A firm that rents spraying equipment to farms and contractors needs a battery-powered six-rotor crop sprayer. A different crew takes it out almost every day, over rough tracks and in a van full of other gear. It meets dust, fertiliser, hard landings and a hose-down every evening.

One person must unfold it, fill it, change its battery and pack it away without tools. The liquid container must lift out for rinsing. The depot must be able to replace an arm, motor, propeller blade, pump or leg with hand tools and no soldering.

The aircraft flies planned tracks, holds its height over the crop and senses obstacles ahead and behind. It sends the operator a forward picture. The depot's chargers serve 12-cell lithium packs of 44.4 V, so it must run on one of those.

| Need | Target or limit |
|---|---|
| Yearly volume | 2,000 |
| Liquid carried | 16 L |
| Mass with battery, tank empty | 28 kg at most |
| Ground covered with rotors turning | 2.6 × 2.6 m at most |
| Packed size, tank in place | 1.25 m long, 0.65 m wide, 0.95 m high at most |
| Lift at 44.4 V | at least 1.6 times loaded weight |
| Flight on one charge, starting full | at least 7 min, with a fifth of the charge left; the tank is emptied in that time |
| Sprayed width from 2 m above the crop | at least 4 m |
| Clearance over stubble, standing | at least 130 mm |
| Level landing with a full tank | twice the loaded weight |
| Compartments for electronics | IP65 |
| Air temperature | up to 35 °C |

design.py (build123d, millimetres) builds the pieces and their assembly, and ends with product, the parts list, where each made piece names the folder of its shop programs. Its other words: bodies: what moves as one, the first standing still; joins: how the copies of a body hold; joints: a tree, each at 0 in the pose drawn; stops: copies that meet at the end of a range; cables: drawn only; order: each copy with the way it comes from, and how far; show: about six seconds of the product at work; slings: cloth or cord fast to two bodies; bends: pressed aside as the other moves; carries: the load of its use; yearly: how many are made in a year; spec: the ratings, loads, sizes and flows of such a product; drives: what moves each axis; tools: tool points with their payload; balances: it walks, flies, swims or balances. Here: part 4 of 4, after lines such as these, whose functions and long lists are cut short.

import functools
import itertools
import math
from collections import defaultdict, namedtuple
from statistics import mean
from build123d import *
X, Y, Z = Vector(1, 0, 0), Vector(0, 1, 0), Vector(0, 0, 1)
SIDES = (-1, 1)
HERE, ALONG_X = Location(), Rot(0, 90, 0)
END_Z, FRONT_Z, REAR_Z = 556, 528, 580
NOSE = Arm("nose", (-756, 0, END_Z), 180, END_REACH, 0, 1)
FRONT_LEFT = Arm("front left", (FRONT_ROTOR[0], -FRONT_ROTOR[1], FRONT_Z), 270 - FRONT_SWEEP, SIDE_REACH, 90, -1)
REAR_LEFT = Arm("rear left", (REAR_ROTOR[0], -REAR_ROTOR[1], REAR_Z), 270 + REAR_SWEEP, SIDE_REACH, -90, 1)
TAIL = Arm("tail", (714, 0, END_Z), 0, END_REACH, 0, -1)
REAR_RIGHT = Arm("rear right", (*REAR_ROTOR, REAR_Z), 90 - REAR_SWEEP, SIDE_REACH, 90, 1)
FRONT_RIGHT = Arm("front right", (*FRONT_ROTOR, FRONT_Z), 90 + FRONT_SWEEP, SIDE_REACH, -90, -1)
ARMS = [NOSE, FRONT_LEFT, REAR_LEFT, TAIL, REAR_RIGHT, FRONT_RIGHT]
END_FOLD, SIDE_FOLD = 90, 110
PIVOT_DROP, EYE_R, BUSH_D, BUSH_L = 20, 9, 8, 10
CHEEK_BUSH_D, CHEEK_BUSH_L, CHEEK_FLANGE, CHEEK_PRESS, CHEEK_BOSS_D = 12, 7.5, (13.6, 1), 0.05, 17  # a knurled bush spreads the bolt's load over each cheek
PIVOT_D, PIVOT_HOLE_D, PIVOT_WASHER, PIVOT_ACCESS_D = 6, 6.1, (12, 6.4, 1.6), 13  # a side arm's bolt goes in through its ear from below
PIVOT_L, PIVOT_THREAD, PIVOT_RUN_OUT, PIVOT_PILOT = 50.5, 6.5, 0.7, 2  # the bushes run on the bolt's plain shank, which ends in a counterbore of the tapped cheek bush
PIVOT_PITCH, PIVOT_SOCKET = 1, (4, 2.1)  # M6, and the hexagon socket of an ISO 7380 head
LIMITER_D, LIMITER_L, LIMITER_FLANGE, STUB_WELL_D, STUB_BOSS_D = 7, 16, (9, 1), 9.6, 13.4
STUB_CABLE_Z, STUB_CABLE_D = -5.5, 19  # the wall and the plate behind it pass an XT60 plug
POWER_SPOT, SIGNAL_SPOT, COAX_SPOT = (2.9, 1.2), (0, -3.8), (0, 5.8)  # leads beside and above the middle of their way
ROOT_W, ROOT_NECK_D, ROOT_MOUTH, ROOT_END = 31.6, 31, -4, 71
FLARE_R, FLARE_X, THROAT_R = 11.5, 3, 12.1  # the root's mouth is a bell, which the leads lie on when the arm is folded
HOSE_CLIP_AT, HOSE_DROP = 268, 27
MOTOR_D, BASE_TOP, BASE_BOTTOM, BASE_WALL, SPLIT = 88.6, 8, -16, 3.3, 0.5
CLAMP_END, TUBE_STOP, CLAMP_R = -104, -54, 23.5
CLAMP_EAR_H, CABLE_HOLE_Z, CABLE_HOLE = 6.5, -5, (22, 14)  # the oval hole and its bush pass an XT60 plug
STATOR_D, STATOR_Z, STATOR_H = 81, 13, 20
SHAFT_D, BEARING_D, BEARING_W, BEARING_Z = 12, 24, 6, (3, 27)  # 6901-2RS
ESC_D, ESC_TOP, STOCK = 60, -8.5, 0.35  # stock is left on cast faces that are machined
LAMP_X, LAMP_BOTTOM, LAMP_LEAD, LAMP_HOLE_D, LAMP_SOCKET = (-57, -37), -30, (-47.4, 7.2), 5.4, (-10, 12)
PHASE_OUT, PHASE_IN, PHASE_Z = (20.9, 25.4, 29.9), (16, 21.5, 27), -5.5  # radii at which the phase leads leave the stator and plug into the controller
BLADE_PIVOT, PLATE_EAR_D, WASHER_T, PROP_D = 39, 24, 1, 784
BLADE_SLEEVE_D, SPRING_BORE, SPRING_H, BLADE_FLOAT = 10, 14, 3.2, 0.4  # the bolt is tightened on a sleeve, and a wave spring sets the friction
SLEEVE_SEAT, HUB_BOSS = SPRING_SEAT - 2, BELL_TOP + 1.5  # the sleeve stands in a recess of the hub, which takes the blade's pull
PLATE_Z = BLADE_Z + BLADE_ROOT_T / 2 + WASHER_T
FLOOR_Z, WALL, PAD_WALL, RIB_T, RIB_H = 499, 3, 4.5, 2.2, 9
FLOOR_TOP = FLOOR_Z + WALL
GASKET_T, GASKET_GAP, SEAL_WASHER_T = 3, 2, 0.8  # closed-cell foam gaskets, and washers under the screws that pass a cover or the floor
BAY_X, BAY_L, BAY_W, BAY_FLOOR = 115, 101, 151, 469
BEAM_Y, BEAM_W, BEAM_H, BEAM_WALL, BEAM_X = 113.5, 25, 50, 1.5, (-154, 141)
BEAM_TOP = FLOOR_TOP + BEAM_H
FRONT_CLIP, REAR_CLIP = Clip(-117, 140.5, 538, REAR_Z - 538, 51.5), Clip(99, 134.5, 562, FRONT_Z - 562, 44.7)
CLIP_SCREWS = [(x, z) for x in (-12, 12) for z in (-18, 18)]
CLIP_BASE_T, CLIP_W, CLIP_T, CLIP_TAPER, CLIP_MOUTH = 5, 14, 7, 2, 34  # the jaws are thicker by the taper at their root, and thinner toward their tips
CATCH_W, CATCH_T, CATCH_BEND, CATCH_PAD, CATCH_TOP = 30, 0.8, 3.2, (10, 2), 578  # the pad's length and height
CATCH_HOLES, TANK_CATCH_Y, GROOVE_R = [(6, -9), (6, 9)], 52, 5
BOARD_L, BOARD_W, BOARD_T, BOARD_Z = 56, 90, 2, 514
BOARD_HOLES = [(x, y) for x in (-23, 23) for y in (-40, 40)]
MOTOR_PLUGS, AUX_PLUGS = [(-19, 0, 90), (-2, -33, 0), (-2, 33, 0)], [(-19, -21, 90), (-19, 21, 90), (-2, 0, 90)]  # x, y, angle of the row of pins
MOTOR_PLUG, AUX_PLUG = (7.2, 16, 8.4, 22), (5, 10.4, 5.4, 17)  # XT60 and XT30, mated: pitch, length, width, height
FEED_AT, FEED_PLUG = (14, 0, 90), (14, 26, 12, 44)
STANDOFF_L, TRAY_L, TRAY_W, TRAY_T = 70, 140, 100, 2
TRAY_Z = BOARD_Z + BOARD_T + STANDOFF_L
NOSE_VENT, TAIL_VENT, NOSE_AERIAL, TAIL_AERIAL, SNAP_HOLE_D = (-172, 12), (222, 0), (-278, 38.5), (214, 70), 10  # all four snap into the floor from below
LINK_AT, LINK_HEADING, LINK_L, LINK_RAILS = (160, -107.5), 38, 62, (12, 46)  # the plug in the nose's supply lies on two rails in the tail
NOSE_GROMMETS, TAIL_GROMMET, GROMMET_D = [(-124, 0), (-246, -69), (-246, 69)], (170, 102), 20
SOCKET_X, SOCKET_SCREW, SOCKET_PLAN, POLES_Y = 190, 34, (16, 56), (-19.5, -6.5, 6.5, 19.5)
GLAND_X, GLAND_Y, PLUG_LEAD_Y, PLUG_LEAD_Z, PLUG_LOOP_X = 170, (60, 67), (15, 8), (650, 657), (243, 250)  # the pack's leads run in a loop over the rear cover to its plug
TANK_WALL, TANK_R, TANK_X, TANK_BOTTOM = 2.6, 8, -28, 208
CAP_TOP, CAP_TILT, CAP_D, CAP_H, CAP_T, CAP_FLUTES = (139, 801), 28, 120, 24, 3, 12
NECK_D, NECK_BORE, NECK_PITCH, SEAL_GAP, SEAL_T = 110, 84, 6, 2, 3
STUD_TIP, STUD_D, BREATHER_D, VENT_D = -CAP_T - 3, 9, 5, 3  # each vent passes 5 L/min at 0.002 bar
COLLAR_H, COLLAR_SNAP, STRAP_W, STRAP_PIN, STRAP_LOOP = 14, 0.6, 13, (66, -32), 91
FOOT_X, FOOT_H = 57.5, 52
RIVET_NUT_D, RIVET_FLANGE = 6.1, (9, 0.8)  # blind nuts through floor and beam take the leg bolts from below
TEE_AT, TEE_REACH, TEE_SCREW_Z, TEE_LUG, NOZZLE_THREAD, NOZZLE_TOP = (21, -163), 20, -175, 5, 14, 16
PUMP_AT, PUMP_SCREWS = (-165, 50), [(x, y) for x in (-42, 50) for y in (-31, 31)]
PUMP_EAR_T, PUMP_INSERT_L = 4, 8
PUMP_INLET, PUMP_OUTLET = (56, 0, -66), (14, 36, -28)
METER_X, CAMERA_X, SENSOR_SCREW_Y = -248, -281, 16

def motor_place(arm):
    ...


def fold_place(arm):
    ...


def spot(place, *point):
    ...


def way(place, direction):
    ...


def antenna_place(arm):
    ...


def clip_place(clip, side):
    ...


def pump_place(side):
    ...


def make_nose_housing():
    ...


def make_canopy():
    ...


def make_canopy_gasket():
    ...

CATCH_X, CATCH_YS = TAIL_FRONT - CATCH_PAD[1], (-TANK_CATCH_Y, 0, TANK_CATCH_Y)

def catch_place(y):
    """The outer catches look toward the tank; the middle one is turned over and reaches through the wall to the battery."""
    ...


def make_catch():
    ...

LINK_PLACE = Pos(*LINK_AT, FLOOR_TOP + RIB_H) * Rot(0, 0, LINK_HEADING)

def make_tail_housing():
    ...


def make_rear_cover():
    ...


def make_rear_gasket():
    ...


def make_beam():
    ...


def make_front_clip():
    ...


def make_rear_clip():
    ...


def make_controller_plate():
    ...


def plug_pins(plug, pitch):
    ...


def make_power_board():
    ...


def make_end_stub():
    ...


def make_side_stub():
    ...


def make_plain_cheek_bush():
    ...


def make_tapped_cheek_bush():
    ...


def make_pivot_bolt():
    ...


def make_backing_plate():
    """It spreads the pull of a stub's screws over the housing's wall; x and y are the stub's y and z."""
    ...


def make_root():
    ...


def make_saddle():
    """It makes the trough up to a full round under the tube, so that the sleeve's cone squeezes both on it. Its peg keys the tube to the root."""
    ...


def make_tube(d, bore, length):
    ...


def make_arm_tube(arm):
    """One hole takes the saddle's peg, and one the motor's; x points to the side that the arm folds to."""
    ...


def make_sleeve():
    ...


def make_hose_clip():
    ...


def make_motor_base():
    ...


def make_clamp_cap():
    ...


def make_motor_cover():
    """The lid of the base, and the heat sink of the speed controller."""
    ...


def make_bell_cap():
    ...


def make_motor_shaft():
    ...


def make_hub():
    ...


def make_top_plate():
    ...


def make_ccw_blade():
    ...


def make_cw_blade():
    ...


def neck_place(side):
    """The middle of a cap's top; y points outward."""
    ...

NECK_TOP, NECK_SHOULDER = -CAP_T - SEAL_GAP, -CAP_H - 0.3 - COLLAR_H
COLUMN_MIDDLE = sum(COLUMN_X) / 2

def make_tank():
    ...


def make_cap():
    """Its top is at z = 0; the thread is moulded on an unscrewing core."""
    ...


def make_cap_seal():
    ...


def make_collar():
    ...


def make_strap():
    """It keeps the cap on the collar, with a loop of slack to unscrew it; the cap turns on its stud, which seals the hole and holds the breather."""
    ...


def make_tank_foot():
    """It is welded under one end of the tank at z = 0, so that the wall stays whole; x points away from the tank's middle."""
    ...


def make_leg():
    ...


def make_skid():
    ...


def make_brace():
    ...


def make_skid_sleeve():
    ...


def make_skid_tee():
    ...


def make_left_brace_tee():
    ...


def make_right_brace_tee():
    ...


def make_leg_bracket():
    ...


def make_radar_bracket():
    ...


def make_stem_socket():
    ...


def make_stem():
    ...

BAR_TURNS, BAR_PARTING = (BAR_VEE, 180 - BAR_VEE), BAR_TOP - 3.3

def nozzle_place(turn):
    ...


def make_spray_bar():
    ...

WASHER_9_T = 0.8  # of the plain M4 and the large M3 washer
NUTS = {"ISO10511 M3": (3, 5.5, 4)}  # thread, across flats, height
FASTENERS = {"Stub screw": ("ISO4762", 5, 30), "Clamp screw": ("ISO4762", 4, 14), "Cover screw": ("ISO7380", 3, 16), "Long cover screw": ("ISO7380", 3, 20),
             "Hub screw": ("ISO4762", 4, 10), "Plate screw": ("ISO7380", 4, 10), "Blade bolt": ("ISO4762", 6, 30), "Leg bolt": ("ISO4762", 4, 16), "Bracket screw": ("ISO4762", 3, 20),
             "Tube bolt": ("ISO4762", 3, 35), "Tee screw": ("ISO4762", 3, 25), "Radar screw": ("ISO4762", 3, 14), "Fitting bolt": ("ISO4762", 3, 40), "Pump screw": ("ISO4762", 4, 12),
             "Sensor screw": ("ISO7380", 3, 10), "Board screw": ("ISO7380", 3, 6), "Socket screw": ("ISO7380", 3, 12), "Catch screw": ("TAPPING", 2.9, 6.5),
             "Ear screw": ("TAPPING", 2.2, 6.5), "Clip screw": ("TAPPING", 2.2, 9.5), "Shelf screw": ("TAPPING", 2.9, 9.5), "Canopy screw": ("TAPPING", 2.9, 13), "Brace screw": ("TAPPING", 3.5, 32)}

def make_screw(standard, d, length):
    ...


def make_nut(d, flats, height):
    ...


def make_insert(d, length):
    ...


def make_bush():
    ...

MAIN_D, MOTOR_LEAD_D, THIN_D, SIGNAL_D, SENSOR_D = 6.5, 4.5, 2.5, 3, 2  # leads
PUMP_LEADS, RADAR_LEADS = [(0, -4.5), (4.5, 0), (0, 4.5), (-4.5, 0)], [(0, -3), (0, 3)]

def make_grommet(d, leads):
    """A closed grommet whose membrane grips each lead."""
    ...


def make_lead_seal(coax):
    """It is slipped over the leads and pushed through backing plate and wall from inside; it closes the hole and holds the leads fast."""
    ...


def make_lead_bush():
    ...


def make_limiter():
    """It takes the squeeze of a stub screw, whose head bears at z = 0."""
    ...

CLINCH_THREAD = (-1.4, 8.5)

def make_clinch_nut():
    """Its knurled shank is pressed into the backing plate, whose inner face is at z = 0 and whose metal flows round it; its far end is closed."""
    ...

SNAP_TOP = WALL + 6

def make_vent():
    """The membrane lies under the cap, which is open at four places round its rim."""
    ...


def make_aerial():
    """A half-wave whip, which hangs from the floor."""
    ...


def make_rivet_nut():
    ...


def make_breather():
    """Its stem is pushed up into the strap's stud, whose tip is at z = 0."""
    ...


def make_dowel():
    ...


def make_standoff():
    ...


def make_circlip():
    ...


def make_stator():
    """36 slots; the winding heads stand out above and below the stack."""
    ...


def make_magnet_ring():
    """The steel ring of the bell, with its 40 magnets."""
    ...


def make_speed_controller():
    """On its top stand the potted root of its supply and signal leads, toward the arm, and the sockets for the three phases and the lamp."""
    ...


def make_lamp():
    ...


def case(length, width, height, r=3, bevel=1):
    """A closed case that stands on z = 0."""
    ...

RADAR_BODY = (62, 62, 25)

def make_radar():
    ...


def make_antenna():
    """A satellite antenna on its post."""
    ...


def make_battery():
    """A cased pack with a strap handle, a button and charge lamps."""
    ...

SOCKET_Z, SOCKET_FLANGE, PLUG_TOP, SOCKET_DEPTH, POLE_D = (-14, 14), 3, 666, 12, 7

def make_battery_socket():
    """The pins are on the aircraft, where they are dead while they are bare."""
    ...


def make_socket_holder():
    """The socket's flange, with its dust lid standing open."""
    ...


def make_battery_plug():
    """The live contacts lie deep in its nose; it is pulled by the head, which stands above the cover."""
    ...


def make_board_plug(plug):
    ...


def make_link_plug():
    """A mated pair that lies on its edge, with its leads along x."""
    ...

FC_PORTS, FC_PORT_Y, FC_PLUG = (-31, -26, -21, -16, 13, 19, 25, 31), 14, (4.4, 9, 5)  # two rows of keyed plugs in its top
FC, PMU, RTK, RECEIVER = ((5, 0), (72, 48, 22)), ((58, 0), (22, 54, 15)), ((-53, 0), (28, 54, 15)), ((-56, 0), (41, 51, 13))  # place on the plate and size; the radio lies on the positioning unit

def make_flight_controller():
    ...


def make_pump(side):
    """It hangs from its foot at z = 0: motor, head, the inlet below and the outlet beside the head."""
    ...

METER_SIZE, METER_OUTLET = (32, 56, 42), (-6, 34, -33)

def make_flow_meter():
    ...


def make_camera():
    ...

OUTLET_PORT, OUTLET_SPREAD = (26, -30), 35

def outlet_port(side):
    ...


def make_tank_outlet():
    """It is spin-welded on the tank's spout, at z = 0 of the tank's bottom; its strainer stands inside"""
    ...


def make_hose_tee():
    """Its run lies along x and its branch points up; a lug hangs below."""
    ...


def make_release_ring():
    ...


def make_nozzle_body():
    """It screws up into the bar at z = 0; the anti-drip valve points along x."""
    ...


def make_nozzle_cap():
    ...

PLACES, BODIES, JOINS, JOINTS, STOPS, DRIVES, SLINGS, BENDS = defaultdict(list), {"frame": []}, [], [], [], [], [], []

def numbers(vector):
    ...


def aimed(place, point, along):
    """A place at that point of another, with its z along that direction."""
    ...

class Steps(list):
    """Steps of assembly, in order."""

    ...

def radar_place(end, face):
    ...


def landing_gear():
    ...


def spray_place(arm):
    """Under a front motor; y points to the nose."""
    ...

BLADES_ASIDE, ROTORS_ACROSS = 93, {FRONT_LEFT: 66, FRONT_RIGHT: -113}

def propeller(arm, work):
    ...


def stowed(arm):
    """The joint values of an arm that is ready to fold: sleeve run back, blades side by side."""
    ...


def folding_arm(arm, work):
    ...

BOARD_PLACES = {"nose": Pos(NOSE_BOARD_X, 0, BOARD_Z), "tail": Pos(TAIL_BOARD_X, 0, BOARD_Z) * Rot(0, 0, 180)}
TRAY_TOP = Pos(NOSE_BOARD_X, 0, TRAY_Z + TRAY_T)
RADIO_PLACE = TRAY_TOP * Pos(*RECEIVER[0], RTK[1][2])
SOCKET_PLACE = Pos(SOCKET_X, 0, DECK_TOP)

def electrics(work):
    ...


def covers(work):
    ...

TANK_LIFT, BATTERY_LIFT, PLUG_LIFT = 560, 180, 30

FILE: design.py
def tank_and_battery(work):
    vessel = Steps()
    tank = vessel.fit("Tank", HERE, body="tank")
    vessel.fit("Tank outlet", Pos(TANK_X, 0, TANK_BOTTOM), along=-Z, travel=50, body="tank", join=(tank, "weld"))
    feet = [Pos(COLUMN_MIDDLE + end * FOOT_X, 0, TANK_BOTTOM) * Rot(0, 0, 90 - end * 90) for end in SIDES]
    vessel.fit("Tank foot", *feet, along=-Z, body="tank", join=(tank, "weld"))  # on a hot plate
    for side, name in zip(SIDES, ("left cap", "right cap")):
        place, lid = neck_place(side), Steps()
        collar = vessel.fit("Cap collar", place, travel=40, body="tank", join=(tank, "snap"))
        cap = lid.fit("Cap", place, body=name)
        lid.fit("Cap seal", place * Pos(0, 0, -CAP_T - SEAL_T), along=-Z, body=name, join=(cap, "press"))
        strap = lid.fit("Cap strap", place, travel=45, body=name, join=(cap, "snap"))
        lid.fit("Breather valve", place * Pos(0, 0, STUD_TIP), along=-Z, body=name, join=(strap, "press"))
        vessel.group(name, lid, way(place, Z), 45)
        vessel.fit("Strap pin", aimed(place, (-10, *STRAP_PIN), X), travel=25, body="tank", join=(collar, "press"))
        JOINTS.append({"name": name, "type": "screw", "on": "tank", "moves": name, "at": numbers(place.position), "axis": numbers(way(place, Z)), "pitch": NECK_PITCH, "range": [0, 1260], "comes_out": True})
        SLINGS.append([strap, "tank", name])
    work.group("tank", vessel, Z, TANK_LIFT)
    battery = work.fit("Battery", Pos(BAY_X, 0, BAY_FLOOR), travel=BATTERY_LIFT, body="battery")
    work.fit("Battery plug", SOCKET_PLACE * Pos(0, 0, SOCKET_Z[1]), travel=PLUG_LIFT, body="battery plug")
    JOINTS.append({"name": "battery plug", "type": "slide", "on": "frame", "moves": "battery plug", "at": numbers(SOCKET_PLACE.position), "axis": [0, 0, 1], "range": [0, PLUG_LIFT], "loose": True})
    BENDS.extend([f"Catch spring-{number}", tank if y else battery] for number, y in enumerate(CATCH_YS, 1))
    for name, at, lift, catch in (("tank", (TANK_X, 0, BEAM_TOP), TANK_LIFT, BENDS[0]), ("battery", (BAY_X, 0, BAY_FLOOR), BATTERY_LIFT, BENDS[1])):
        JOINTS.append({"name": name, "type": "slide", "on": "frame", "moves": name, "at": list(at), "axis": [0, 0, 1], "range": [0, lift], "comes_out": True, "holds_by": catch})


def aircraft():
    work = Steps()
    nose = work.fit("Nose housing", HERE)
    beams = work.fit("Beam", *(Pos(0, side * BEAM_Y, BEAM_TOP - BEAM_H / 2) for side in SIDES), along=X, travel=70)
    stern = Steps()
    tail = stern.fit("Tail housing", HERE)
    for y in CATCH_YS:
        stern.fit("Catch spring", catch_place(y), along=Z if y else -Z, travel=20)
        seats = [aimed(HERE, (CATCH_X - CATCH_T, y + beside, CATCH_TOP - along), -X) for along, beside in CATCH_HOLES]
        stern.fit("Catch washer", *seats, travel=10)
        stern.screw("Catch screw", *(seat * Pos(0, 0, WASHER_9_T) for seat in seats))
    work.group("tail", stern, X, 100)
    for housing, place in ((nose, BOARD_PLACES["nose"]), (tail, BOARD_PLACES["tail"])):
        JOINS.extend([beam, housing, "glue"] for beam in beams)  # epoxy fills and seals the gap round each beam
        work.fit("Board insert", *(place * Pos(*at) for at in BOARD_HOLES), join=(housing, "press"))  # set by heat
    for name, housing, grommets in (("Radar grommet", nose, NOSE_GROMMETS[:1]), ("Pump grommet", nose, NOSE_GROMMETS[1:]), ("Tail grommet", tail, [TAIL_GROMMET])):
        work.fit(name, *(Pos(*at, FLOOR_TOP) for at in grommets), along=-Z, join=(housing, "snap"))
    work.extend(landing_gear())
    for side, name in zip(SIDES, ("Left pump", "Right pump")):
        seats = [aimed(pump_place(side), (*at, 0), -Z) for at in PUMP_SCREWS]
        inserts = work.fit("Pump insert", *seats, travel=12, join=(nose, "press"))  # set by heat
        work.fit(name, pump_place(side), along=-Z)
        for seat, insert in zip(seats, inserts):
            work.fit("Pump screw", seat * Pos(0, 0, PUMP_EAR_T), travel=80, join=(insert, "glue"))  # thread locker
    for name, x in (("Flow meter", METER_X), ("Camera", CAMERA_X)):
        work.fit(name, Pos(x, 0, FLOOR_Z), along=-Z)
        work.sealed_screw("Sensor screw", *(Pos(x, side * SENSOR_SCREW_Y, FLOOR_TOP) for side in SIDES))
    for arm in ARMS:
        folding_arm(arm, work)
    for name, clip in (("Front clip", FRONT_CLIP), ("Rear clip", REAR_CLIP)):
        for side in SIDES:
            work.fit(name, clip_place(clip, side), along=Y)
            work.screw("Clip screw", *(aimed(clip_place(clip, side), (x, CLIP_BASE_T, z), Y) for x, z in CLIP_SCREWS))
    for name, places in (("Vent", (NOSE_VENT, TAIL_VENT)), ("Aerial", (NOSE_AERIAL, TAIL_AERIAL))):
        for at, housing in zip(places, (nose, tail)):
            work.fit(name, Pos(*at, FLOOR_Z), along=-Z, travel=120, join=(housing, "snap"))
    electrics(work)
    covers(work)
    for arm in ARMS:
        propeller(arm, work)
    tank_and_battery(work)
    return work


ORDER = aircraft()

# ---------------------------------------------------------------- Leads and hoses

CABLES, RED, BLACK, GREY, HOSE = [], "red rubber", "black rubber", "grey rubber", "clear"
BEND = 3.4  # radius in diameters


def lead(d, finish, *corners):
    """A lead or hose by its corners, which are rounded. A corner is a point on the frame, or a body and a point."""
    bodies, points = zip(*(corner if isinstance(corner[0] if isinstance(corner, tuple) else 0, str) else ("frame", corner) for corner in corners))
    points = [Vector(point) for point in points]
    runs = [(b - a).normalized() for a, b in zip(points, points[1:])]
    through = [(bodies[0], points[0], runs[0])]
    for body, point, before, after in zip(bodies[1:], points[1:], runs, runs[1:]):
        back = BEND * d * math.tan(math.radians(before.get_angle(after)) / 2)
        through += [(body, point - before * back, before), (body, point + after * back, after)] if back > 1.5 else [(body, point, (before + after).normalized())]
    through.append((bodies[-1], points[-1], runs[-1]))
    CABLES.append({"d": d, "finish": finish, "through": [[body, numbers(point), numbers(run)] for body, point, run in through]})


def above(point, z):
    return Vector(Vector(point).X, Vector(point).Y, z)


def pins(board, plug, kind):
    """The tops of a plug's plus and minus pin."""
    return [spot(BOARD_PLACES[board], *at, BOARD_T + kind[3]) for at in plug_pins(plug, kind[0])]


def to_controller(x, side):
    """Round the edge of the plate and down into a port of the flight controller."""
    top = TRAY_Z + TRAY_T + FC[1][2]
    return [(x, side * 64, TRAY_Z), (x, side * 64, top + 14), (x, side * FC_PORT_Y, top + 14), (x, side * FC_PORT_Y, top)]


def at_fold(arm, along, beside, high):
    return spot(fold_place(arm), along, 0, STUB_CABLE_Z) + way(motor_place(arm), Vector(0, beside, high))


COIL_R, COIL_STEP = 14, 24  # the corners of the loose coil in an arm, four to a turn


def down_arm(arm, beside, high):
    """From the stub through the root and the tube to the speed controller. The loose coil in the tube is the slack that the fold draws out."""
    body, place, start, end = f"{arm.name} arm", motor_place(arm), ROOT_END - arm.reach, TUBE_STOP - 20
    steps = (end - start) // COIL_STEP
    coil = [X * (start + k * COIL_STEP) + (Y * COIL_R * (0 < k < steps)).rotate(Axis.X, 90 * k) for k in range(steps + 1)]
    inside = [*coil[:-1], (end, 0, CABLE_HOLE_Z), (-ESC_D / 2, 0, CABLE_HOLE_Z)]
    return [at_fold(arm, -16, beside, high), (body, at_fold(arm, FLARE_X + 3, beside, high)), *((body, spot(place, *(Vector(at) + (0, beside, high)))) for at in inside)]


def through_beam(side, y, z):
    return [(BEAM_X[0] + 15, side * BEAM_Y + y, z), (BEAM_X[1] - 5, side * BEAM_Y + y, z)]


def phase_lead(body, place, start, end):
    """Down from the winding and half round the cup, which is the slack that lets the lid open."""
    drop = STATOR_Z - 2.5 - PHASE_Z
    landing = Y.rotate(Axis.Z, -math.degrees(math.asin(drop / start)))
    stations = [((0, start, STATOR_Z - 2.5), -Z), (landing * start + Z * PHASE_Z, landing.cross(Z)), ((start, 0, PHASE_Z), -Y), ((0, -end, PHASE_Z), -X)]
    CABLES.append({"d": MOTOR_LEAD_D, "finish": BLACK, "through": [[body, numbers(spot(place, *at)), numbers(way(place, run))] for at, run in stations]})


def wire_motors():
    for arm, board, plug in ((NOSE, "nose", 0), (FRONT_LEFT, "nose", 1), (FRONT_RIGHT, "nose", 2), (TAIL, "tail", 0), (REAR_RIGHT, "tail", 1), (REAR_LEFT, "tail", 2)):
        body, place, side = f"{arm.name} arm", motor_place(arm), math.copysign(1, arm.rotor[1])
        tops = pins(board, MOTOR_PLUGS[plug], MOTOR_PLUG)
        for pin, other, colour in zip(tops, tops[::-1], (RED, BLACK)):
            offset = (pin - other) / 2
            beside, high = math.copysign(POWER_SPOT[0], offset.dot(way(place, Y))), POWER_SPOT[1]
            if not plug:
                route = [above(pin, END_Z + STUB_CABLE_Z + high) + way(place, X) * 1.6]
            elif board == "nose":
                route = [above(pin, 556), above(pin, 556) + Vector(-2, side * 32, 0), at_fold(arm, -70, beside, high)]
            else:
                route = [above(pin, REAR_Z + high), Vector(202, side * 78, REAR_Z + high) + offset * 1.5, at_fold(arm, offset.X * 0.6 - 61, beside, high)]
            lead(MOTOR_LEAD_D, colour, pin, *route, *down_arm(arm, beside, high))
        for start, end in zip(PHASE_OUT, PHASE_IN):
            phase_lead(body, place, start, end)
        loop = [LAMP_LEAD, (-31, LAMP_LEAD[1]), (-28, 24), (LAMP_SOCKET[0], 24), LAMP_SOCKET]
        lead(SENSOR_D, GREY, (body, spot(place, *LAMP_LEAD, BASE_BOTTOM)), *((body, spot(place, *at, CABLE_HOLE_Z)) for at in loop))
    signal = lambda arm, along: at_fold(arm, along, *SIGNAL_SPOT)
    routes = {NOSE: [*to_controller(-216, -1)[::-1], (-220, -56, 549), (-222, -16, 549), signal(NOSE, -78)],
              FRONT_LEFT: [*to_controller(-206, -1)[::-1], (-211, -76, 530), signal(FRONT_LEFT, -58)],
              FRONT_RIGHT: [*to_controller(-206, 1)[::-1], (-211, 76, 530), signal(FRONT_RIGHT, -58)],
              REAR_RIGHT: [*to_controller(-160, 1)[::-1], (-167, 109.5, 542), *through_beam(1, -4, 542), (156, 108, 542), (160, 92, 566), signal(REAR_RIGHT, -54)],
              REAR_LEFT: [*to_controller(-166, 1)[::-1], (-172, 109.5, 533), *through_beam(1, -4, 533), (182, 118, 539), (218, 65, 591), (215, -58, 557), (220, -84, 557), signal(REAR_LEFT, -52)],
              TAIL: [*to_controller(-172, 1)[::-1], (-178, 109.5, 524), *through_beam(1, -4, 524), (160, 112, 526), (213, 48, 558), (227, 20, 547), (234, 0, END_Z + STUB_CABLE_Z + SIGNAL_SPOT[1])]}
    for arm, route in routes.items():
        lead(SIGNAL_D, GREY, *route, *down_arm(arm, *SIGNAL_SPOT))


def wire_supply():
    """The socket has a pair of leads for each board, with slack to lift the rear cover and reach their plugs. The nose's pair goes on from the link plug."""
    to_link = [[(-179, -87, 582), (-183, -112, 544)], [(-200, -81, 582), (-178, -108, 532)]]
    from_link = [[(229, -56, 540), (253, -50, 631), (203, -78, 615), (191, -55, 575)], [(235, -54, 522), (249, -38, 600), (203, -83, 623), (202, -68, 567)]]
    from_tail = [[(229, -48, 615), (235, 35, 599), (214, 85, 570)], [(235, 30, 583), (221, 58, 565), (176, 58, 575)]]
    for k, colour in enumerate((RED, BLACK)):
        nose, tail = (pins(board, FEED_AT, FEED_PLUG)[k] for board in ("nose", "tail"))
        left, right = (spot(SOCKET_PLACE, 0, y, SOCKET_Z[0]) for y in (POLES_Y[k], POLES_Y[-1 - k]))
        for z in PLUG_LEAD_Z:  # in black sleeves
            loop = [(GLAND_X, GLAND_Y[k], z), (PLUG_LOOP_X[k], GLAND_Y[k], z), (PLUG_LOOP_X[k], PLUG_LEAD_Y[k], z), (SOCKET_X + SOCKET_PLAN[0] / 2, PLUG_LEAD_Y[k], z)]
            lead(MAIN_D, BLACK, *zip(("battery", "battery", "battery plug", "battery plug"), loop))
        before, link_in, link_out = (spot(LINK_PLACE, x, 0, (FEED_PLUG[1] + FEED_PLUG[0]) / 2 - k * FEED_PLUG[0]) for x in (-10, 0, LINK_L))
        duct = (BEAM_X[1] - 10, before.Y, before.Z + 2)
        lead(MAIN_D, colour, nose, above(nose, 582), *to_link[k], (BEAM_X[0] + 20, *to_link[k][-1][1:]), duct, before, link_in)
        lead(MAIN_D, colour, link_out, *from_link[k], above(left, from_link[k][-1][2]), left)
        lead(MAIN_D, colour, tail, above(tail, 582), *from_tail[k], above(right, from_tail[k][-1][2]), right)
    for pin, colour, out in zip(pins("nose", AUX_PLUGS[2], AUX_PLUG), (RED, BLACK), SIDES):
        port = spot(TRAY_TOP, PMU[0][0] + out * 3, PMU[1][1] / 2, 8)
        lead(THIN_D, colour, pin, above(pin, 556 - 3 * out), (-180, 18, 556 - 3 * out), (-150, 28, 560 - 3 * out), (port.X, 62, 566), (port.X, 62, port.Z), port)
    (fc_x, _), (fc_l, _, fc_h) = FC
    for start, end in (((fc_x + fc_l / 2, 0), (PMU[0][0] - PMU[1][0] / 2, 0)), ((fc_x - fc_l / 2, 0), (RTK[0][0] + RTK[1][0] / 2, 0))):
        lead(SIGNAL_D, BLACK, spot(TRAY_TOP, *start, 5), spot(TRAY_TOP, *end, 5))
    radio, port = spot(RADIO_PLACE, 10, FC_PORT_Y, RECEIVER[1][2]), spot(TRAY_TOP, fc_x + FC_PORTS[0], FC_PORT_Y, fc_h)
    lead(THIN_D, BLACK, radio, radio + Z * 10, above(port, radio.Z + 10), port)


def wire_sensors():
    for side, plug, arm in zip(SIDES, AUX_PLUGS, (FRONT_LEFT, FRONT_RIGHT)):
        hole = Vector(NOSE_GROMMETS[2][0], side * NOSE_GROMMETS[2][1], FLOOR_Z)
        ends = [spot(pump_place(side), -48, side * y, -17) for y in (2, 6, 10)]
        rises = [hole + Vector(x, side * y, 0) for x, y in PUMP_LEADS]
        for pin, colour, end, rise in zip(sorted(pins("nose", plug, AUX_PLUG), key=lambda p: side * p.Y), (RED, BLACK)[::side], ends, rises):
            lead(THIN_D, colour, end, above(rise, end.Z), above(rise, 556), above(pin, 556), pin)
        lead(THIN_D, GREY, ends[2], above(rises[2], ends[2].Z), above(rises[2], TRAY_Z - 34), *to_controller(-211, side))
        foot = antenna_place(arm).position
        port = spot(TRAY_TOP, RTK[0][0], side * RTK[1][1] / 2, 8)
        lead(SENSOR_D, BLACK, foot, above(foot, FRONT_Z + COAX_SPOT[1]), *(at_fold(arm, along, *COAX_SPOT) for along in (-30, -54)), (-222, side * 92, 575), port + Y * (side * 30), port)
    (length, width, height), (hole_x, hole_y) = RECEIVER[1], NOSE_GROMMETS[2]
    rise, port = Vector(hole_x + PUMP_LEADS[3][0], hole_y, FLOOR_Z - 14), spot(RADIO_PLACE, -4, width / 2, height / 2)
    lead(THIN_D, GREY, (CAMERA_X, 21, rise.Z), rise, above(rise, port.Z - 15), port + Y * 25, port)
    rise = Vector(rise.X, -hole_y, rise.Z)
    lead(THIN_D, GREY, (METER_X, -METER_SIZE[1] / 2, rise.Z), rise, above(rise, 570), (-228, -84, 578), (-201, -76, 584), *to_controller(-201, -1)[1:])
    port, top = spot(RADIO_PLACE, -length / 2, 15, height / 2), Vector(*NOSE_AERIAL, FLOOR_Z + SNAP_TOP)
    lead(SENSOR_D, BLACK, port, port - X * 11, above(top, 595), top)
    port, top = spot(RADIO_PLACE, 12, width / 2, height / 2), Vector(*TAIL_AERIAL, FLOOR_Z + SNAP_TOP)
    lead(SENSOR_D, BLACK, port, port + Y * 45, (-196, 92, 580), (-172, BEAM_Y + 4, 544), *through_beam(1, 4, 544), (160, BEAM_Y + 4, 540), above(top, 530), top)
    half, z = RADAR_BODY[0] / 2, 13
    left, right = (Vector(*NOSE_GROMMETS[0]) + Vector(*at) for at in RADAR_LEADS)
    lead(SIGNAL_D, BLACK, spot(radar_place(-1, 0), half, 0, z), spot(radar_place(-1, 0), half + 30, 0, z), above(left, 420), above(left, 545), *to_controller(-160, -1))
    side_port = spot(radar_place(-1, 1), 0, half, z)
    beside = spot(radar_place(-1, 1), 8, half + 20, z)
    lead(SIGNAL_D, BLACK, side_port, beside, above(beside, 340), above(right, 420), above(right, 558), *to_controller(-154, -1))
    lead(SIGNAL_D, BLACK, spot(radar_place(1, 0), half, 0, z), spot(radar_place(1, 0), half + 30, 0, z), (*TAIL_GROMMET, 445), (*TAIL_GROMMET, 516), (152, BEAM_Y + 4, 516),
         *through_beam(1, 4, 516)[:1], (-168, BEAM_Y + 4, 524), (-165, 94, 538), *to_controller(-154, 1))

def lay_hoses():
    for side, arm in zip(SIDES, (FRONT_LEFT, FRONT_RIGHT)):
        body, place, bar = f"{arm.name} arm", motor_place(arm), spray_place(arm)
        spout, inlet = Vector(TANK_X, 0, TANK_BOTTOM + OUTLET_PORT[1]), spot(pump_place(side), *PUMP_INLET)
        turn = spout + outlet_port(side) * ((TANK_X - inlet.X) / math.cos(math.radians(OUTLET_SPREAD)))
        lead(12, HOSE, spout + outlet_port(side) * OUTLET_PORT[0], turn, above(turn, 300), above(inlet, 390), inlet)  # on the frame, as it is uncoupled to lift the tank
        outlet = spot(pump_place(side), PUMP_OUTLET[0], -side * PUMP_OUTLET[1], PUMP_OUTLET[2])
        lead(12, HOSE, outlet, (METER_X + METER_SIZE[0] / 2 + 8, outlet.Y, outlet.Z))
        start, pivot = Vector(METER_X + METER_OUTLET[0], side * METER_OUTLET[1], FLOOR_Z + METER_OUTLET[2]), spot(fold_place(arm), 0, 0, -PIVOT_DROP)
        along = [(x - arm.reach, 0, z) for x, z in ((90, -44), (175, -36), (HOSE_CLIP_AT - 20, -HOSE_DROP), (HOSE_CLIP_AT + 12, -HOSE_DROP), (HOSE_CLIP_AT + 45, -32), (arm.reach - 150, -32))]
        tee = [spot(bar, 0, TEE_AT[0], z) for z in (-95, TEE_AT[1] + TEE_REACH + 7)]
        lead(8, HOSE, start, start + Y * (side * 30), above(pivot, 472) - Vector(28, side * 62), *((body, point) for point in (*(spot(place, *at) for at in along), *tee)))
        for end, turn in zip((1, -1), BAR_TURNS):
            nozzle = spot(bar * nozzle_place(turn), 0, 0, NOZZLE_TOP + 4)
            lead(8, HOSE, *((body, point) for point in (spot(bar, end * (TEE_REACH + 4), *TEE_AT), above(nozzle, spot(bar, 0, *TEE_AT).Z), nozzle)))


wire_motors()
wire_supply()
wire_sensors()
lay_hoses()


def copies(name, piece):
    return [place * piece for place in PLACES[name]]


if __name__ == "__main__":
    assembly = Compound(children=[
        *[copy for copy in copies("Nose housing", make_nose_housing())],  # Nose housing
        *[copy for copy in copies("Tail housing", make_tail_housing())],  # Tail housing
        *[copy for copy in copies("Beam", make_beam())],  # Beam
        *[copy for copy in copies("Canopy", make_canopy())],  # Canopy
        *[copy for copy in copies("Canopy gasket", make_canopy_gasket())],  # Canopy gasket
        *[copy for copy in copies("Rear cover", make_rear_cover())],  # Rear cover
        *[copy for copy in copies("Rear gasket", make_rear_gasket())],  # Rear gasket
        *[copy for copy in copies("Front clip", make_front_clip())],  # Front clip
        *[copy for copy in copies("Rear clip", make_rear_clip())],  # Rear clip
        *[copy for copy in copies("Controller plate", make_controller_plate())],  # Controller plate
        *[copy for copy in copies("Power board", make_power_board())],  # Power board
        *[copy for copy in copies("End stub", make_end_stub())],  # End stub
        *[copy for copy in copies("Side stub", make_side_stub())],  # Side stub
        *[copy for copy in copies("Plain cheek bush", make_plain_cheek_bush())],  # Plain cheek bush
        *[copy for copy in copies("Tapped cheek bush", make_tapped_cheek_bush())],  # Tapped cheek bush
        *[copy for copy in copies("Backing plate", make_backing_plate())],  # Backing plate
        *[copy for copy in copies("Arm root", make_root())],  # Arm root
        *[copy for copy in copies("Lock sleeve", make_sleeve())],  # Lock sleeve
        *[copy for copy in copies("Lock saddle", make_saddle())],  # Lock saddle
        *[copy for copy in copies("Catch spring", make_catch())],  # Catch spring
        *[copy for copy in copies("Hose clip", make_hose_clip())],  # Hose clip
        *[copy for copy in copies("Motor base", make_motor_base())],  # Motor base
        *[copy for copy in copies("Clamp cap", make_clamp_cap())],  # Clamp cap
        *[copy for copy in copies("Motor cover", make_motor_cover())],  # Motor cover
        *[copy for copy in copies("Bell cap", make_bell_cap())],  # Bell cap
        *[copy for copy in copies("Motor shaft", make_motor_shaft())],  # Motor shaft
        *[copy for copy in copies("Hub", make_hub())],  # Hub
        *[copy for copy in copies("Top plate", make_top_plate())],  # Top plate
        *[copy for copy in copies("Anticlockwise blade", make_ccw_blade())],  # Anticlockwise blade
        *[copy for copy in copies("Clockwise blade", make_cw_blade())],  # Clockwise blade
        *[copy for copy in copies("Tank", make_tank())],  # Tank
        *[copy for copy in copies("Cap", make_cap())],  # Cap
        *[copy for copy in copies("Cap seal", make_cap_seal())],  # Cap seal
        *[copy for copy in copies("Cap collar", make_collar())],  # Cap collar
        *[copy for copy in copies("Cap strap", make_strap())],  # Cap strap
        *[copy for copy in copies("Tank foot", make_tank_foot())],  # Tank foot
        *[copy for copy in copies("Leg", make_leg())],  # Leg
        *[copy for copy in copies("Brace", make_brace())],  # Brace
        *[copy for copy in copies("Skid", make_skid())],  # Skid
        *[copy for copy in copies("Skid sleeve", make_skid_sleeve())],  # Skid sleeve
        *[copy for copy in copies("Skid tee", make_skid_tee())],  # Skid tee
        *[copy for copy in copies("Left brace tee", make_left_brace_tee())],  # Left brace tee
        *[copy for copy in copies("Right brace tee", make_right_brace_tee())],  # Right brace tee
        *[copy for copy in copies("Leg bracket", make_leg_bracket())],  # Leg bracket
        *[copy for copy in copies("Radar bracket", make_radar_bracket())],  # Radar bracket
        *[copy for copy in copies("Stem socket", make_stem_socket())],  # Stem socket
        *[copy for copy in copies("Stem", make_stem())],  # Stem
        *[copy for copy in copies("Spray bar", make_spray_bar())],  # Spray bar
        *[copy for copy in copies("End arm tube", make_arm_tube(NOSE))],  # End arm tube
        *[copy for copy in copies("Side arm tube", make_arm_tube(FRONT_LEFT))],  # Side arm tube
        *[copy for copy in copies("Pivot bush", make_bush())],  # Pivot bush
        *[copy for copy in copies("Stator", make_stator())],  # Stator
        *[copy for copy in copies("Magnet ring", make_magnet_ring())],  # Magnet ring
        *[copy for copy in copies("Bearing outer ring", make_tube(BEARING_D, 16.4, BEARING_W))],  # Bearing outer ring
        *[copy for copy in copies("Bearing inner ring", make_tube(15.8, SHAFT_D, BEARING_W))],  # Bearing inner ring
        *[copy for copy in copies("Circlip", make_circlip())],  # Circlip
        *[copy for copy in copies("Speed controller", make_speed_controller())],  # Speed controller
        *[copy for copy in copies("Lead bush", make_lead_bush())],  # Lead bush
        *[copy for copy in copies("Lamp", make_lamp())],  # Lamp
        *[copy for copy in copies("Blade washer", make_tube(18, BLADE_SLEEVE_D + 0.2, WASHER_T))],  # Blade washer
        *[copy for copy in copies("Blade sleeve", make_tube(BLADE_SLEEVE_D, 6.1, PLATE_Z - SLEEVE_SEAT))],  # Blade sleeve
        *[copy for copy in copies("Wave spring", make_tube(SPRING_BORE - 0.6, 10.4, SPRING_H))],  # Wave spring
        *[copy for copy in copies("Nozzle body", make_nozzle_body())],  # Nozzle body
        *[copy for copy in copies("Nozzle cap", make_nozzle_cap())],  # Nozzle cap
        *[copy for copy in copies("Nozzle ring", make_release_ring())],  # Nozzle ring
        *[copy for copy in copies("Hose tee", make_hose_tee())],  # Hose tee
        *[copy for copy in copies("Tee ring", make_release_ring())],  # Tee ring
        *[copy for copy in copies("Left pump", make_pump(-1))],  # Left pump
        *[copy for copy in copies("Right pump", make_pump(1))],  # Right pump
        *[copy for copy in copies("Flow meter", make_flow_meter())],  # Flow meter
        *[copy for copy in copies("Camera", make_camera())],  # Camera
        *[copy for copy in copies("Tank outlet", make_tank_outlet())],  # Tank outlet
        *[copy for copy in copies("Rivet nut", make_rivet_nut())],  # Rivet nut
        *[copy for copy in copies("Breather valve", make_breather())],  # Breather valve
        *[copy for copy in copies("Strap pin", make_dowel())],  # Strap pin
        *[copy for copy in copies("Radar", make_radar())],  # Radar
        *[copy for copy in copies("Antenna", make_antenna())],  # Antenna
        *[copy for copy in copies("Battery", make_battery())],  # Battery
        *[copy for copy in copies("Battery plug", make_battery_plug())],  # Battery plug
        *[copy for copy in copies("Battery socket", make_battery_socket())],  # Battery socket
        *[copy for copy in copies("Socket holder", make_socket_holder())],  # Socket holder
        *[copy for copy in copies("Motor plug", make_board_plug(MOTOR_PLUG))],  # Motor plug
        *[copy for copy in copies("Accessory plug", make_board_plug(AUX_PLUG))],  # Accessory plug
        *[copy for copy in copies("Feed plug", make_board_plug(FEED_PLUG))],  # Feed plug
        *[copy for copy in copies("Link plug", make_link_plug())],  # Link plug
        *[copy for copy in copies("Flight controller", make_flight_controller())],  # Flight controller
        *[copy for copy in copies("Power module", case(*PMU[1]))],  # Power module
        *[copy for copy in copies("Positioning unit", case(*RTK[1]))],  # Positioning unit
        *[copy for copy in copies("Receiver", case(*RECEIVER[1]))],  # Receiver
        *[copy for copy in copies("Aerial", make_aerial())],  # Aerial
        *[copy for copy in copies("Vent", make_vent())],  # Vent
        *[copy for copy in copies("Standoff", make_standoff())],  # Standoff
        *[copy for copy in copies("Pump grommet", make_grommet(THIN_D, PUMP_LEADS))],  # Pump grommet
        *[copy for copy in copies("Radar grommet", make_grommet(SIGNAL_D, RADAR_LEADS))],  # Radar grommet
        *[copy for copy in copies("Tail grommet", make_grommet(SIGNAL_D, [(0, 0)]))],  # Tail grommet
        *[copy for copy in copies("Lead seal", make_lead_seal(False))],  # Lead seal
        *[copy for copy in copies("Front lead seal", make_lead_seal(True))],  # Front lead seal
        *[copy for copy in copies("Stub insert", make_limiter())],  # Stub insert
        *[copy for copy in copies("Clinch nut", make_clinch_nut())],  # Clinch nut
        *[copy for copy in copies("Pump insert", make_insert(4, PUMP_INSERT_L))],  # Pump insert
        *[copy for copy in copies("Board insert", make_insert(3, 4))],  # Board insert
        *[copy for copy in copies("M4 washer", make_tube(9, 4.3, WASHER_9_T))],  # M4 washer
        *[copy for copy in copies("Catch washer", make_tube(9, 3.2, WASHER_9_T))],  # Catch washer
        *[copy for copy in copies("M3 lock nut", make_nut(*NUTS["ISO10511 M3"]))],  # M3 lock nut
        *[copy for copy in copies("Sealing washer", make_tube(6, 3, SEAL_WASHER_T))],  # Sealing washer
        *[copy for copy in copies("Pivot washer", make_tube(*PIVOT_WASHER))],  # Pivot washer
        *[copy for copy in copies("Stub screw", make_screw(*FASTENERS["Stub screw"]))],  # Stub screw
        *[copy for copy in copies("Pivot bolt", make_pivot_bolt())],  # Pivot bolt
        *[copy for copy in copies("Clamp screw", make_screw(*FASTENERS["Clamp screw"]))],  # Clamp screw
        *[copy for copy in copies("Cover screw", make_screw(*FASTENERS["Cover screw"]))],  # Cover screw
        *[copy for copy in copies("Long cover screw", make_screw(*FASTENERS["Long cover screw"]))],  # Long cover screw
        *[copy for copy in copies("Hub screw", make_screw(*FASTENERS["Hub screw"]))],  # Hub screw
        *[copy for copy in copies("Plate screw", make_screw(*FASTENERS["Plate screw"]))],  # Plate screw
        *[copy for copy in copies("Blade bolt", make_screw(*FASTENERS["Blade bolt"]))],  # Blade bolt
        *[copy for copy in copies("Leg bolt", make_screw(*FASTENERS["Leg bolt"]))],  # Leg bolt
        *[copy for copy in copies("Bracket screw", make_screw(*FASTENERS["Bracket screw"]))],  # Bracket screw
        *[copy for copy in copies("Tube bolt", make_screw(*FASTENERS["Tube bolt"]))],  # Tube bolt
        *[copy for copy in copies("Tee screw", make_screw(*FASTENERS["Tee screw"]))],  # Tee screw
        *[copy for copy in copies("Radar screw", make_screw(*FASTENERS["Radar screw"]))],  # Radar screw
        *[copy for copy in copies("Fitting bolt", make_screw(*FASTENERS["Fitting bolt"]))],  # Fitting bolt
        *[copy for copy in copies("Pump screw", make_screw(*FASTENERS["Pump screw"]))],  # Pump screw
        *[copy for copy in copies("Sensor screw", make_screw(*FASTENERS["Sensor screw"]))],  # Sensor screw
        *[copy for copy in copies("Board screw", make_screw(*FASTENERS["Board screw"]))],  # Board screw
        *[copy for copy in copies("Socket screw", make_screw(*FASTENERS["Socket screw"]))],  # Socket screw
        *[copy for copy in copies("Catch screw", make_screw(*FASTENERS["Catch screw"]))],  # Catch screw
        *[copy for copy in copies("Ear screw", make_screw(*FASTENERS["Ear screw"]))],  # Ear screw
        *[copy for copy in copies("Clip screw", make_screw(*FASTENERS["Clip screw"]))],  # Clip screw
        *[copy for copy in copies("Shelf screw", make_screw(*FASTENERS["Shelf screw"]))],  # Shelf screw
        *[copy for copy in copies("Canopy screw", make_screw(*FASTENERS["Canopy screw"]))],  # Canopy screw
        *[copy for copy in copies("Brace screw", make_screw(*FASTENERS["Brace screw"]))],  # Brace screw
    ])


def made(folder, material, finish, **words):
    return {"folder": folder, "material": material, "finish": finish, **words}


def unit(name, material, finish, grams, **words):
    return {"bought": name, "material": material, "finish": finish, "grams": grams, **words}


def thread(male, d, pitch, start, end):
    return [{"male": male, "d": d, "pitch": pitch, "from": numbers(start), "to": numbers(end)}]


def tapped(d, pitch, points, depth):
    return [hole for at in points for hole in thread(False, d, pitch, (*at, 0), (*at, -depth))]


NYLON, CASTING, TUBING = "PA6-GF30", "aluminium A380", "aluminium 6063-T6"
MATT, PAINT, RUBBER, CARBON = "#262626 plastic", "#242424 paint", "black rubber", "#2e2e2e plastic"
ORANGE, BLUE, YELLOW = "#f57c14 plastic", "#1c2ce0 plastic", "#f0c018 plastic"
NOZZLE, TEE = "flat-fan nozzle with anti-drip valve, 8 mm push-in inlet, M14 x 1.5", "push-in tee 8 mm with mounting lug"
PUMP, SOCKET = "brushless diaphragm pump with driver, 48 V 60 W, 5 L/min", "anti-spark panel socket with dust lid, four shrouded 7 mm pins, two a pole, 350 A"
BATTERY = "lithium polymer pack in a hard case, 12 cells, 44.4 V 22 Ah, 20 C, with protection board, 350 A fuse and thermistor"
MOTOR = "frameless outrunner motor: wound stator 81 x 20 with 36 slots, rotor ring with 40 magnets, 100 rpm/V, 50 V, 30 A for good and 70 A peak"
ESC = "brushless speed controller, potted to IP65, 12 cells, 80 A, limited to 52 A, with a 12 V 0.3 A lamp output and sleeved flying leads on keyed XT60 and signal plugs"
BEARING = "sealed ball bearing 6901-2RS, 12 x 24 x 6"
GROMMET = "slit membrane grommet for a 20 mm hole in a 3 mm wall"
SENSOR_THREADS = tapped(3, 0.5, [(0, side * SENSOR_SCREW_Y) for side in SIDES], 7)
# A rotor hovers on 65 N at 2870 rpm and 2.4 N m. On 44.4 V it reaches 120 N at 3900 rpm, which lifts 1.8 times the loaded aircraft,
# and on a full pack 135 N, where its controller limits the current to 52 A, or 5 N m.
DESIGN_THRUST, SHOW_SPIN = 150, 2160  # newtons that each arm is built for; degrees
# The buttress threads of necks and caps are blown and moulded; they are listed, not drawn
TANK_THREADS = [turns for side in SIDES for turns in thread(True, NECK_D, NECK_PITCH, spot(neck_place(side), 0, 0, NECK_TOP - 2), spot(neck_place(side), 0, 0, 2 - CAP_H))]

product = {
    "name": "Six-rotor crop sprayer, 16 litres",
    "yearly": 2000,
    "pieces": {
        "Nose housing": made("nose_housing", NYLON, MATT),
        "Tail housing": made("tail_housing", NYLON, MATT),
        "Beam": made("beam", TUBING, PAINT),
        "Canopy": made("canopy", "PC-ABS", ORANGE),
        "Canopy gasket": made("canopy_gasket", "foam", RUBBER),  # closed-cell
        "Rear cover": made("rear_cover", "PC-ABS", ORANGE),
        "Rear gasket": made("rear_gasket", "foam", RUBBER),  # closed-cell
        "Front clip": made("front_clip", "TPU", MATT),  # the hard grade, Shore 74 D
        "Rear clip": made("rear_clip", "TPU", MATT),  # the hard grade, Shore 74 D
        "Controller plate": made("controller_plate", "aluminium 5052-H32", "aluminium"),
        "Power board": made("power_board", "FR4", "green plastic"),
        "End stub": made("end_stub", NYLON, MATT),
        "Side stub": made("side_stub", NYLON, MATT),
        "Plain cheek bush": made("plain_cheek_bush", "brass C360", "brass"),
        "Tapped cheek bush": made("tapped_cheek_bush", "brass C360", "brass", threads=thread(False, PIVOT_D, PIVOT_PITCH, (0, 0, PIVOT_PILOT - CHEEK_BUSH_L), (0, 0, 0))),
        "Pivot bolt": made("pivot_bolt", "stainless steel 304", "stainless steel", threads=thread(True, PIVOT_D, PIVOT_PITCH, (0, 0, -PIVOT_L), (0, 0, PIVOT_THREAD - PIVOT_L))),  # class A2-70
        "Backing plate": made("backing_plate", "aluminium 5052-H32", "aluminium"),
        "Arm root": made("root", CASTING, PAINT),
        "Lock sleeve": made("sleeve", NYLON, MATT),
        "Lock saddle": made("saddle", NYLON, MATT),
        "Catch spring": made("catch", "stainless spring steel 301", "stainless steel", flexible=True),
        "Hose clip": made("hose_clip", "rubber EPDM", RUBBER),
        "Motor base": made("motor_base", CASTING, PAINT),
        "Clamp cap": made("clamp_cap", CASTING, PAINT),
        "Motor cover": made("motor_cover", CASTING, PAINT),
        "Bell cap": made("bell_cap", CASTING, PAINT),
        "Motor shaft": made("motor_shaft", "stainless steel 303", "stainless steel"),
        "Hub": made("hub", CASTING, PAINT),
        "Top plate": made("top_plate", "aluminium 5052-H32", PAINT),
        "Anticlockwise blade": made("ccw_blade", NYLON, MATT),
        "Clockwise blade": made("cw_blade", NYLON, MATT),
        "Tank": made("tank", "HDPE", "white plastic", threads=TANK_THREADS),  # stabilised against sunlight
        "Cap": made("cap", "PP", MATT, threads=thread(False, NECK_D, NECK_PITCH, (0, 0, -CAP_H), (0, 0, NECK_TOP))),
        "Cap seal": made("cap_seal", "foam", RUBBER),  # closed-cell polyethylene, which a hand squeezes by a third
        "Cap collar": made("collar", "PP", MATT),
        "Cap strap": made("strap", "rubber EPDM", RUBBER),
        "Tank foot": made("tank_foot", "HDPE", MATT),
        "Leg": made("leg", "aluminium 6061-T6", PAINT),
        "Brace": made("brace", TUBING, PAINT),
        "Skid": made("skid", "aluminium 6061-T6", PAINT),
        "Skid sleeve": made("skid_sleeve", "foam", RUBBER),
        "Skid tee": made("skid_tee", NYLON, MATT),
        "Left brace tee": made("left_brace_tee", NYLON, MATT),
        "Right brace tee": made("right_brace_tee", NYLON, MATT),
        "Leg bracket": made("leg_bracket", NYLON, MATT),
        "Radar bracket": made("radar_bracket", NYLON, MATT),
        "Stem socket": made("stem_socket", NYLON, MATT),
        "Stem": made("stem", TUBING, PAINT),
        "Spray bar": made("spray_bar", NYLON, MATT),
        "End arm tube": unit("woven carbon tube 40 x 37, cut to 350 and drilled", "carbon fibre", CARBON, 98),
        "Side arm tube": unit("woven carbon tube 40 x 37, cut to 550 and drilled", "carbon fibre", CARBON, 155),
        "Pivot bush": unit("flanged plain bush 6 x 8 x 10, flange 12, sintered bronze", "bronze", "bronze", 2),
        "Stator": unit(MOTOR, "electrical steel", "copper", 400),
        "Magnet ring": unit(MOTOR, "steel", PAINT, 165),
        "Bearing outer ring": unit(BEARING, "steel", "steel", 7),
        "Bearing inner ring": unit(BEARING, "steel", "steel", 3),
        "Circlip": unit("shaft circlip DIN 471 12 x 1, groove 11.5 x 1.1", "spring steel", "blackened spring steel", 0.5),
        "Speed controller": unit(ESC, "plastic", MATT, 95),
        "Lead bush": unit("oval rubber cable bush for a 22 x 14 hole", "rubber", RUBBER, 0.6),
        "Lamp": unit("potted LED navigation lamp, green, 12 V 1 W, with a keyed plug", "PC", "#58c030 plastic", 10),
        "Blade washer": unit("nylon washer 10.2 x 18 x 1", "PA6", MATT, 0.3),
        "Blade sleeve": unit("spacer sleeve 6.1 x 10, 17.2 long", "stainless steel 304", "stainless steel", 6.6),
        "Wave spring": unit("crest-to-crest wave spring for a 14 mm bore, 5 high free, 80 N at 3.2", "stainless steel 301", "stainless steel", 0.5),
        "Nozzle body": unit(NOZZLE, "acetal", MATT, 28, threads=thread(True, NOZZLE_THREAD, 1.5, (0, 0, 0), (0, 0, NOZZLE_TOP))),
        "Nozzle cap": unit(NOZZLE, "acetal", "#22b422 plastic", 7),
        "Nozzle ring": unit(NOZZLE, "acetal", BLUE, 0.3),
        "Hose tee": unit(TEE, "acetal", MATT, 11),
        "Tee ring": unit(TEE, "acetal", BLUE, 0.3),
        "Left pump": unit(f"{PUMP}, outlet to the right", "plastic", MATT, 340),
        "Right pump": unit(f"{PUMP}, outlet to the left", "plastic", MATT, 340),
        "Flow meter": unit("two-channel turbine flow meter 5 V, 0.5 to 6 L/min", "plastic", MATT, 70, threads=SENSOR_THREADS),
        "Camera": unit("sealed forward camera 12 V 2 W", "plastic", MATT, 35, threads=SENSOR_THREADS),
        "Tank outlet": unit("spin-weld tank outlet, 30 mm, with screw-in strainer and two self-sealing 12 mm push-in ports", "HDPE", MATT, 32),
        "Rivet nut": unit("sealed closed-end rivet nut M4, as set", "stainless steel", "stainless steel", 2, set=True, threads=thread(False, 4, 0.7, (0, 0, RIVET_FLANGE[1]), (0, 0, -12))),
        "Breather valve": unit("two-way duckbill and umbrella relief valve for a 5 mm hole, 3 mm bore, opens at 0.005 bar", "silicone", RUBBER, 0.2),
        "Strap pin": unit("grooved pin ISO 8740 3 x 20", "stainless steel 303", "stainless steel", 1.1),
        "Radar": unit("24 GHz radar module 12 V 3 W", "plastic", MATT, 95),
        "Antenna": unit("helical GNSS antenna on a post, 5 V", "plastic", MATT, 35),
        "Battery": unit(BATTERY, "lithium polymer", MATT, 6000),
        "Battery plug": unit("anti-spark battery plug, keyed, four recessed 7 mm contacts, two a pole, 350 A", "PA6", MATT, 60),
        "Battery socket": unit(SOCKET, "PA6", YELLOW, 42),
        "Socket holder": unit(SOCKET, "PA6", MATT, 14),
        "Motor plug": unit("XT60 board socket with its keyed plug, 60 A", "PA6", YELLOW, 8),
        "Accessory plug": unit("XT30 board socket with its keyed plug, 15 A", "PA6", YELLOW, 2),
        "Feed plug": unit("two-pole board socket with its keyed plug, 8 mm contacts, 180 A", "PA6", YELLOW, 36),
        "Link plug": unit("two-pole in-line socket with its keyed plug, 8 mm contacts, 180 A", "PA6", YELLOW, 42),
        "Flight controller": unit("agricultural flight controller with gyroscopes, accelerometers and barometer, 5 V 5 W", "aluminium", "dark grey paint", 90),
        "Power module": unit("fused power module, 12 cells to 5 V 3 A and 12 V 2 A", "aluminium", "dark grey paint", 40),
        "Positioning unit": unit("two-antenna RTK receiver 5 V 2 W", "aluminium", "dark grey paint", 40),
        "Receiver": unit("2.4 GHz air unit for control, telemetry and video, with a camera port and two aerial sockets, 12 V 4 W", "aluminium", "dark grey paint", 45),
        "Aerial": unit("sealed snap-in half-wave whip aerial, 2.4 GHz, for a 10 mm hole, with its coaxial lead", "PA6", MATT, 7),
        "Vent": unit("snap-in ePTFE membrane vent for a 10 mm hole, IP67, 1 L/min at 0.07 bar", "PA6", MATT, 1),
        "Standoff": unit(f"brass board spacer M3, {STANDOFF_L} high, with a 6 mm stud", "brass", "brass", 15,
                         threads=thread(True, 3, 0.5, (0, 0, 0), (0, 0, -6)) + thread(False, 3, 0.5, (0, 0, STANDOFF_L), (0, 0, STANDOFF_L - 6))),
        "Pump grommet": unit(f"{GROMMET}, pierced for four leads", "rubber EPDM", RUBBER, 2.6),

        "Radar grommet": unit(f"{GROMMET}, pierced for two leads", "rubber EPDM", RUBBER, 2.6),
        "Tail grommet": unit(f"{GROMMET}, pierced for one lead", "rubber EPDM", RUBBER, 2.6),
        "Lead seal": unit("slit, flanged cable sealing insert for a 19 mm bore, three holes", "rubber EPDM", RUBBER, 3),
        "Front lead seal": unit("slit, flanged cable sealing insert for a 19 mm bore, four holes", "rubber EPDM", RUBBER, 3),
        "Stub insert": unit(f"flanged, knurled compression limiter for M5, {LIMITER_D} x {LIMITER_L}", "brass", "brass", 2.2),
        "Clinch nut": unit("closed-end self-clinching nut M5, knurled shank, for a 6.35 mm hole", "stainless steel", "stainless steel", 2, threads=thread(False, 5, 0.8, *((0, 0, z) for z in CLINCH_THREAD))),
        "Pump insert": {"bought": f"INSERT M4x{PUMP_INSERT_L}"},
        "Board insert": {"bought": "INSERT M3x4"},
        "M4 washer": {"bought": "ISO7089 M4", "material": "stainless steel 304"},
        "Catch washer": unit("large washer ISO 7093 for M3, 3.2 x 9 x 0.8", "stainless steel 304", "stainless steel", 0.35),
        "M3 lock nut": {"bought": "ISO10511 M3", "material": "stainless steel 304"},
        "Sealing washer": unit("nylon sealing washer 3 x 6 x 0.8", "PA6", MATT, 0.02),
        "Pivot washer": {"bought": "ISO7089 M6", "material": "stainless steel 304"},
        **{name: {"bought": f"{standard} {'' if standard == 'TAPPING' else 'M'}{d}x{length}", "material": "stainless steel 304",
                  "finish": "stainless steel" if standard == "TAPPING" else "blackened steel"}
           for name, (standard, d, length) in FASTENERS.items()},
    },
    "bodies": BODIES,
    "joins": JOINS,
    "joints": JOINTS,
    "stops": STOPS,
    "slings": SLINGS,
    "bends": BENDS,
    "drives": DRIVES,
    "tools": [{"on": "Tank-1", "at": [TANK_X, 0, 500], "payload_kg": 16}],
    "balances": True,
    # Main rail: 44.4 V from the fused pack through the 350 A anti-spark plug; 115 A hovering with a full tank, and 317 A with all six motors at their limit of 52 A.
    #   Two pairs of 8 AWG silicone leads share it, one to the tail board and one to the link plug, from which a jumper runs through the left beam to the nose board:
    #   60 A each hovering, 161 A at most, on 180 A plugs.
    # Motors: each board feeds three speed controllers by their own 12 AWG flying leads, whose keyed 60 A XT60 plugs pass every bush and hole on the way.
    #   A braided sleeve covers them from the lead seal to the motor; it is not drawn
    #   Three 12 AWG phase leads with bullet plugs come from the stator. These plugs and the lamp's are set in silicone sealant at the controller; it is not drawn.
    #   They are sensorless and have no brakes. Each controller's signal lead plugs into the flight controller, those of the tail by extensions through the right beam.
    # Lamps: 12 V, 0.08 A each, by a twin lead from the keyed 12 V 0.3 A output of the speed controller beside it.
    # Pumps: 44.4 V, 1.4 A each, from XT30 plugs on the nose board, each behind a 4 A fuse; each has its own driver and a signal lead from the flight controller.
    # Control rails: 5 V 3 A and 12 V 2 A from the power module, on the third fused plug, through the flight controller to receiver, positioning unit, three radars and flow meter,
    # each by one multicore lead; the camera plugs into the receiver. The 12 V rail carries 1.25 A. Coaxial leads reach the two antennas and the two aerials.
    # Stop: there is no button on the aircraft. The radio's guarded stop key disarms the motors, and the flight controller is set to stop them on the ground if the link is lost.
    #   Pulling the battery's plug cuts every drive.
    "cables": CABLES,
    "order": list(ORDER),
    "show": [
        {"light": True, "move": {f"{arm.name} rotor": arm.hand * SHOW_SPIN for arm in ARMS}, "seconds": 3, "steady": True},
        {"move": {joint: value for arm in ARMS for joint, value in stowed(arm).items()}, "seconds": 0.8},
        {"move": {f"{arm.name} fold": SIDE_FOLD for arm in (REAR_LEFT, REAR_RIGHT)}, "seconds": 0.9},
        {"move": {f"{arm.name} rotor": arm.hand * SHOW_SPIN + turn for arm, turn in ROTORS_ACROSS.items()}, "seconds": 0.4},
        {"move": {**{f"{arm.name} fold": SIDE_FOLD for arm in (FRONT_LEFT, FRONT_RIGHT)}, **{f"{arm.name} fold": END_FOLD for arm in (NOSE, TAIL)}}, "seconds": 1.2},
    ],
    "carries": [{"on": ["Tank-1"], "newtons": 157}],
    # The mass is an estimate, with the battery and an empty tank. IP65 is that of the two housings, which breathe through membranes and whose boards are lacquered;
    # arms and motors are open and drain, with varnished windings and controllers potted to IP65.
    "spec": {"grams": 23000, "volts": 44.4, "ip": 65,
             "loads": [*({"on": f"Motor base-{number}", "newtons": DESIGN_THRUST, "way": [0, 0, 1], "at": list(arm.rotor)} for number, arm in enumerate(ARMS[:4], 1)),
                       {"in": "Tank-1", "bar": 0.08}],  # the head of the liquid, and what the breathers hold back
             "flows": [{"of": "water", "bar": 0.08, "in": [TANK_X, 0, 700], "out": numbers(Vector(TANK_X, 0, TANK_BOTTOM + OUTLET_PORT[1]) + outlet_port(1) * 24)}]},
}
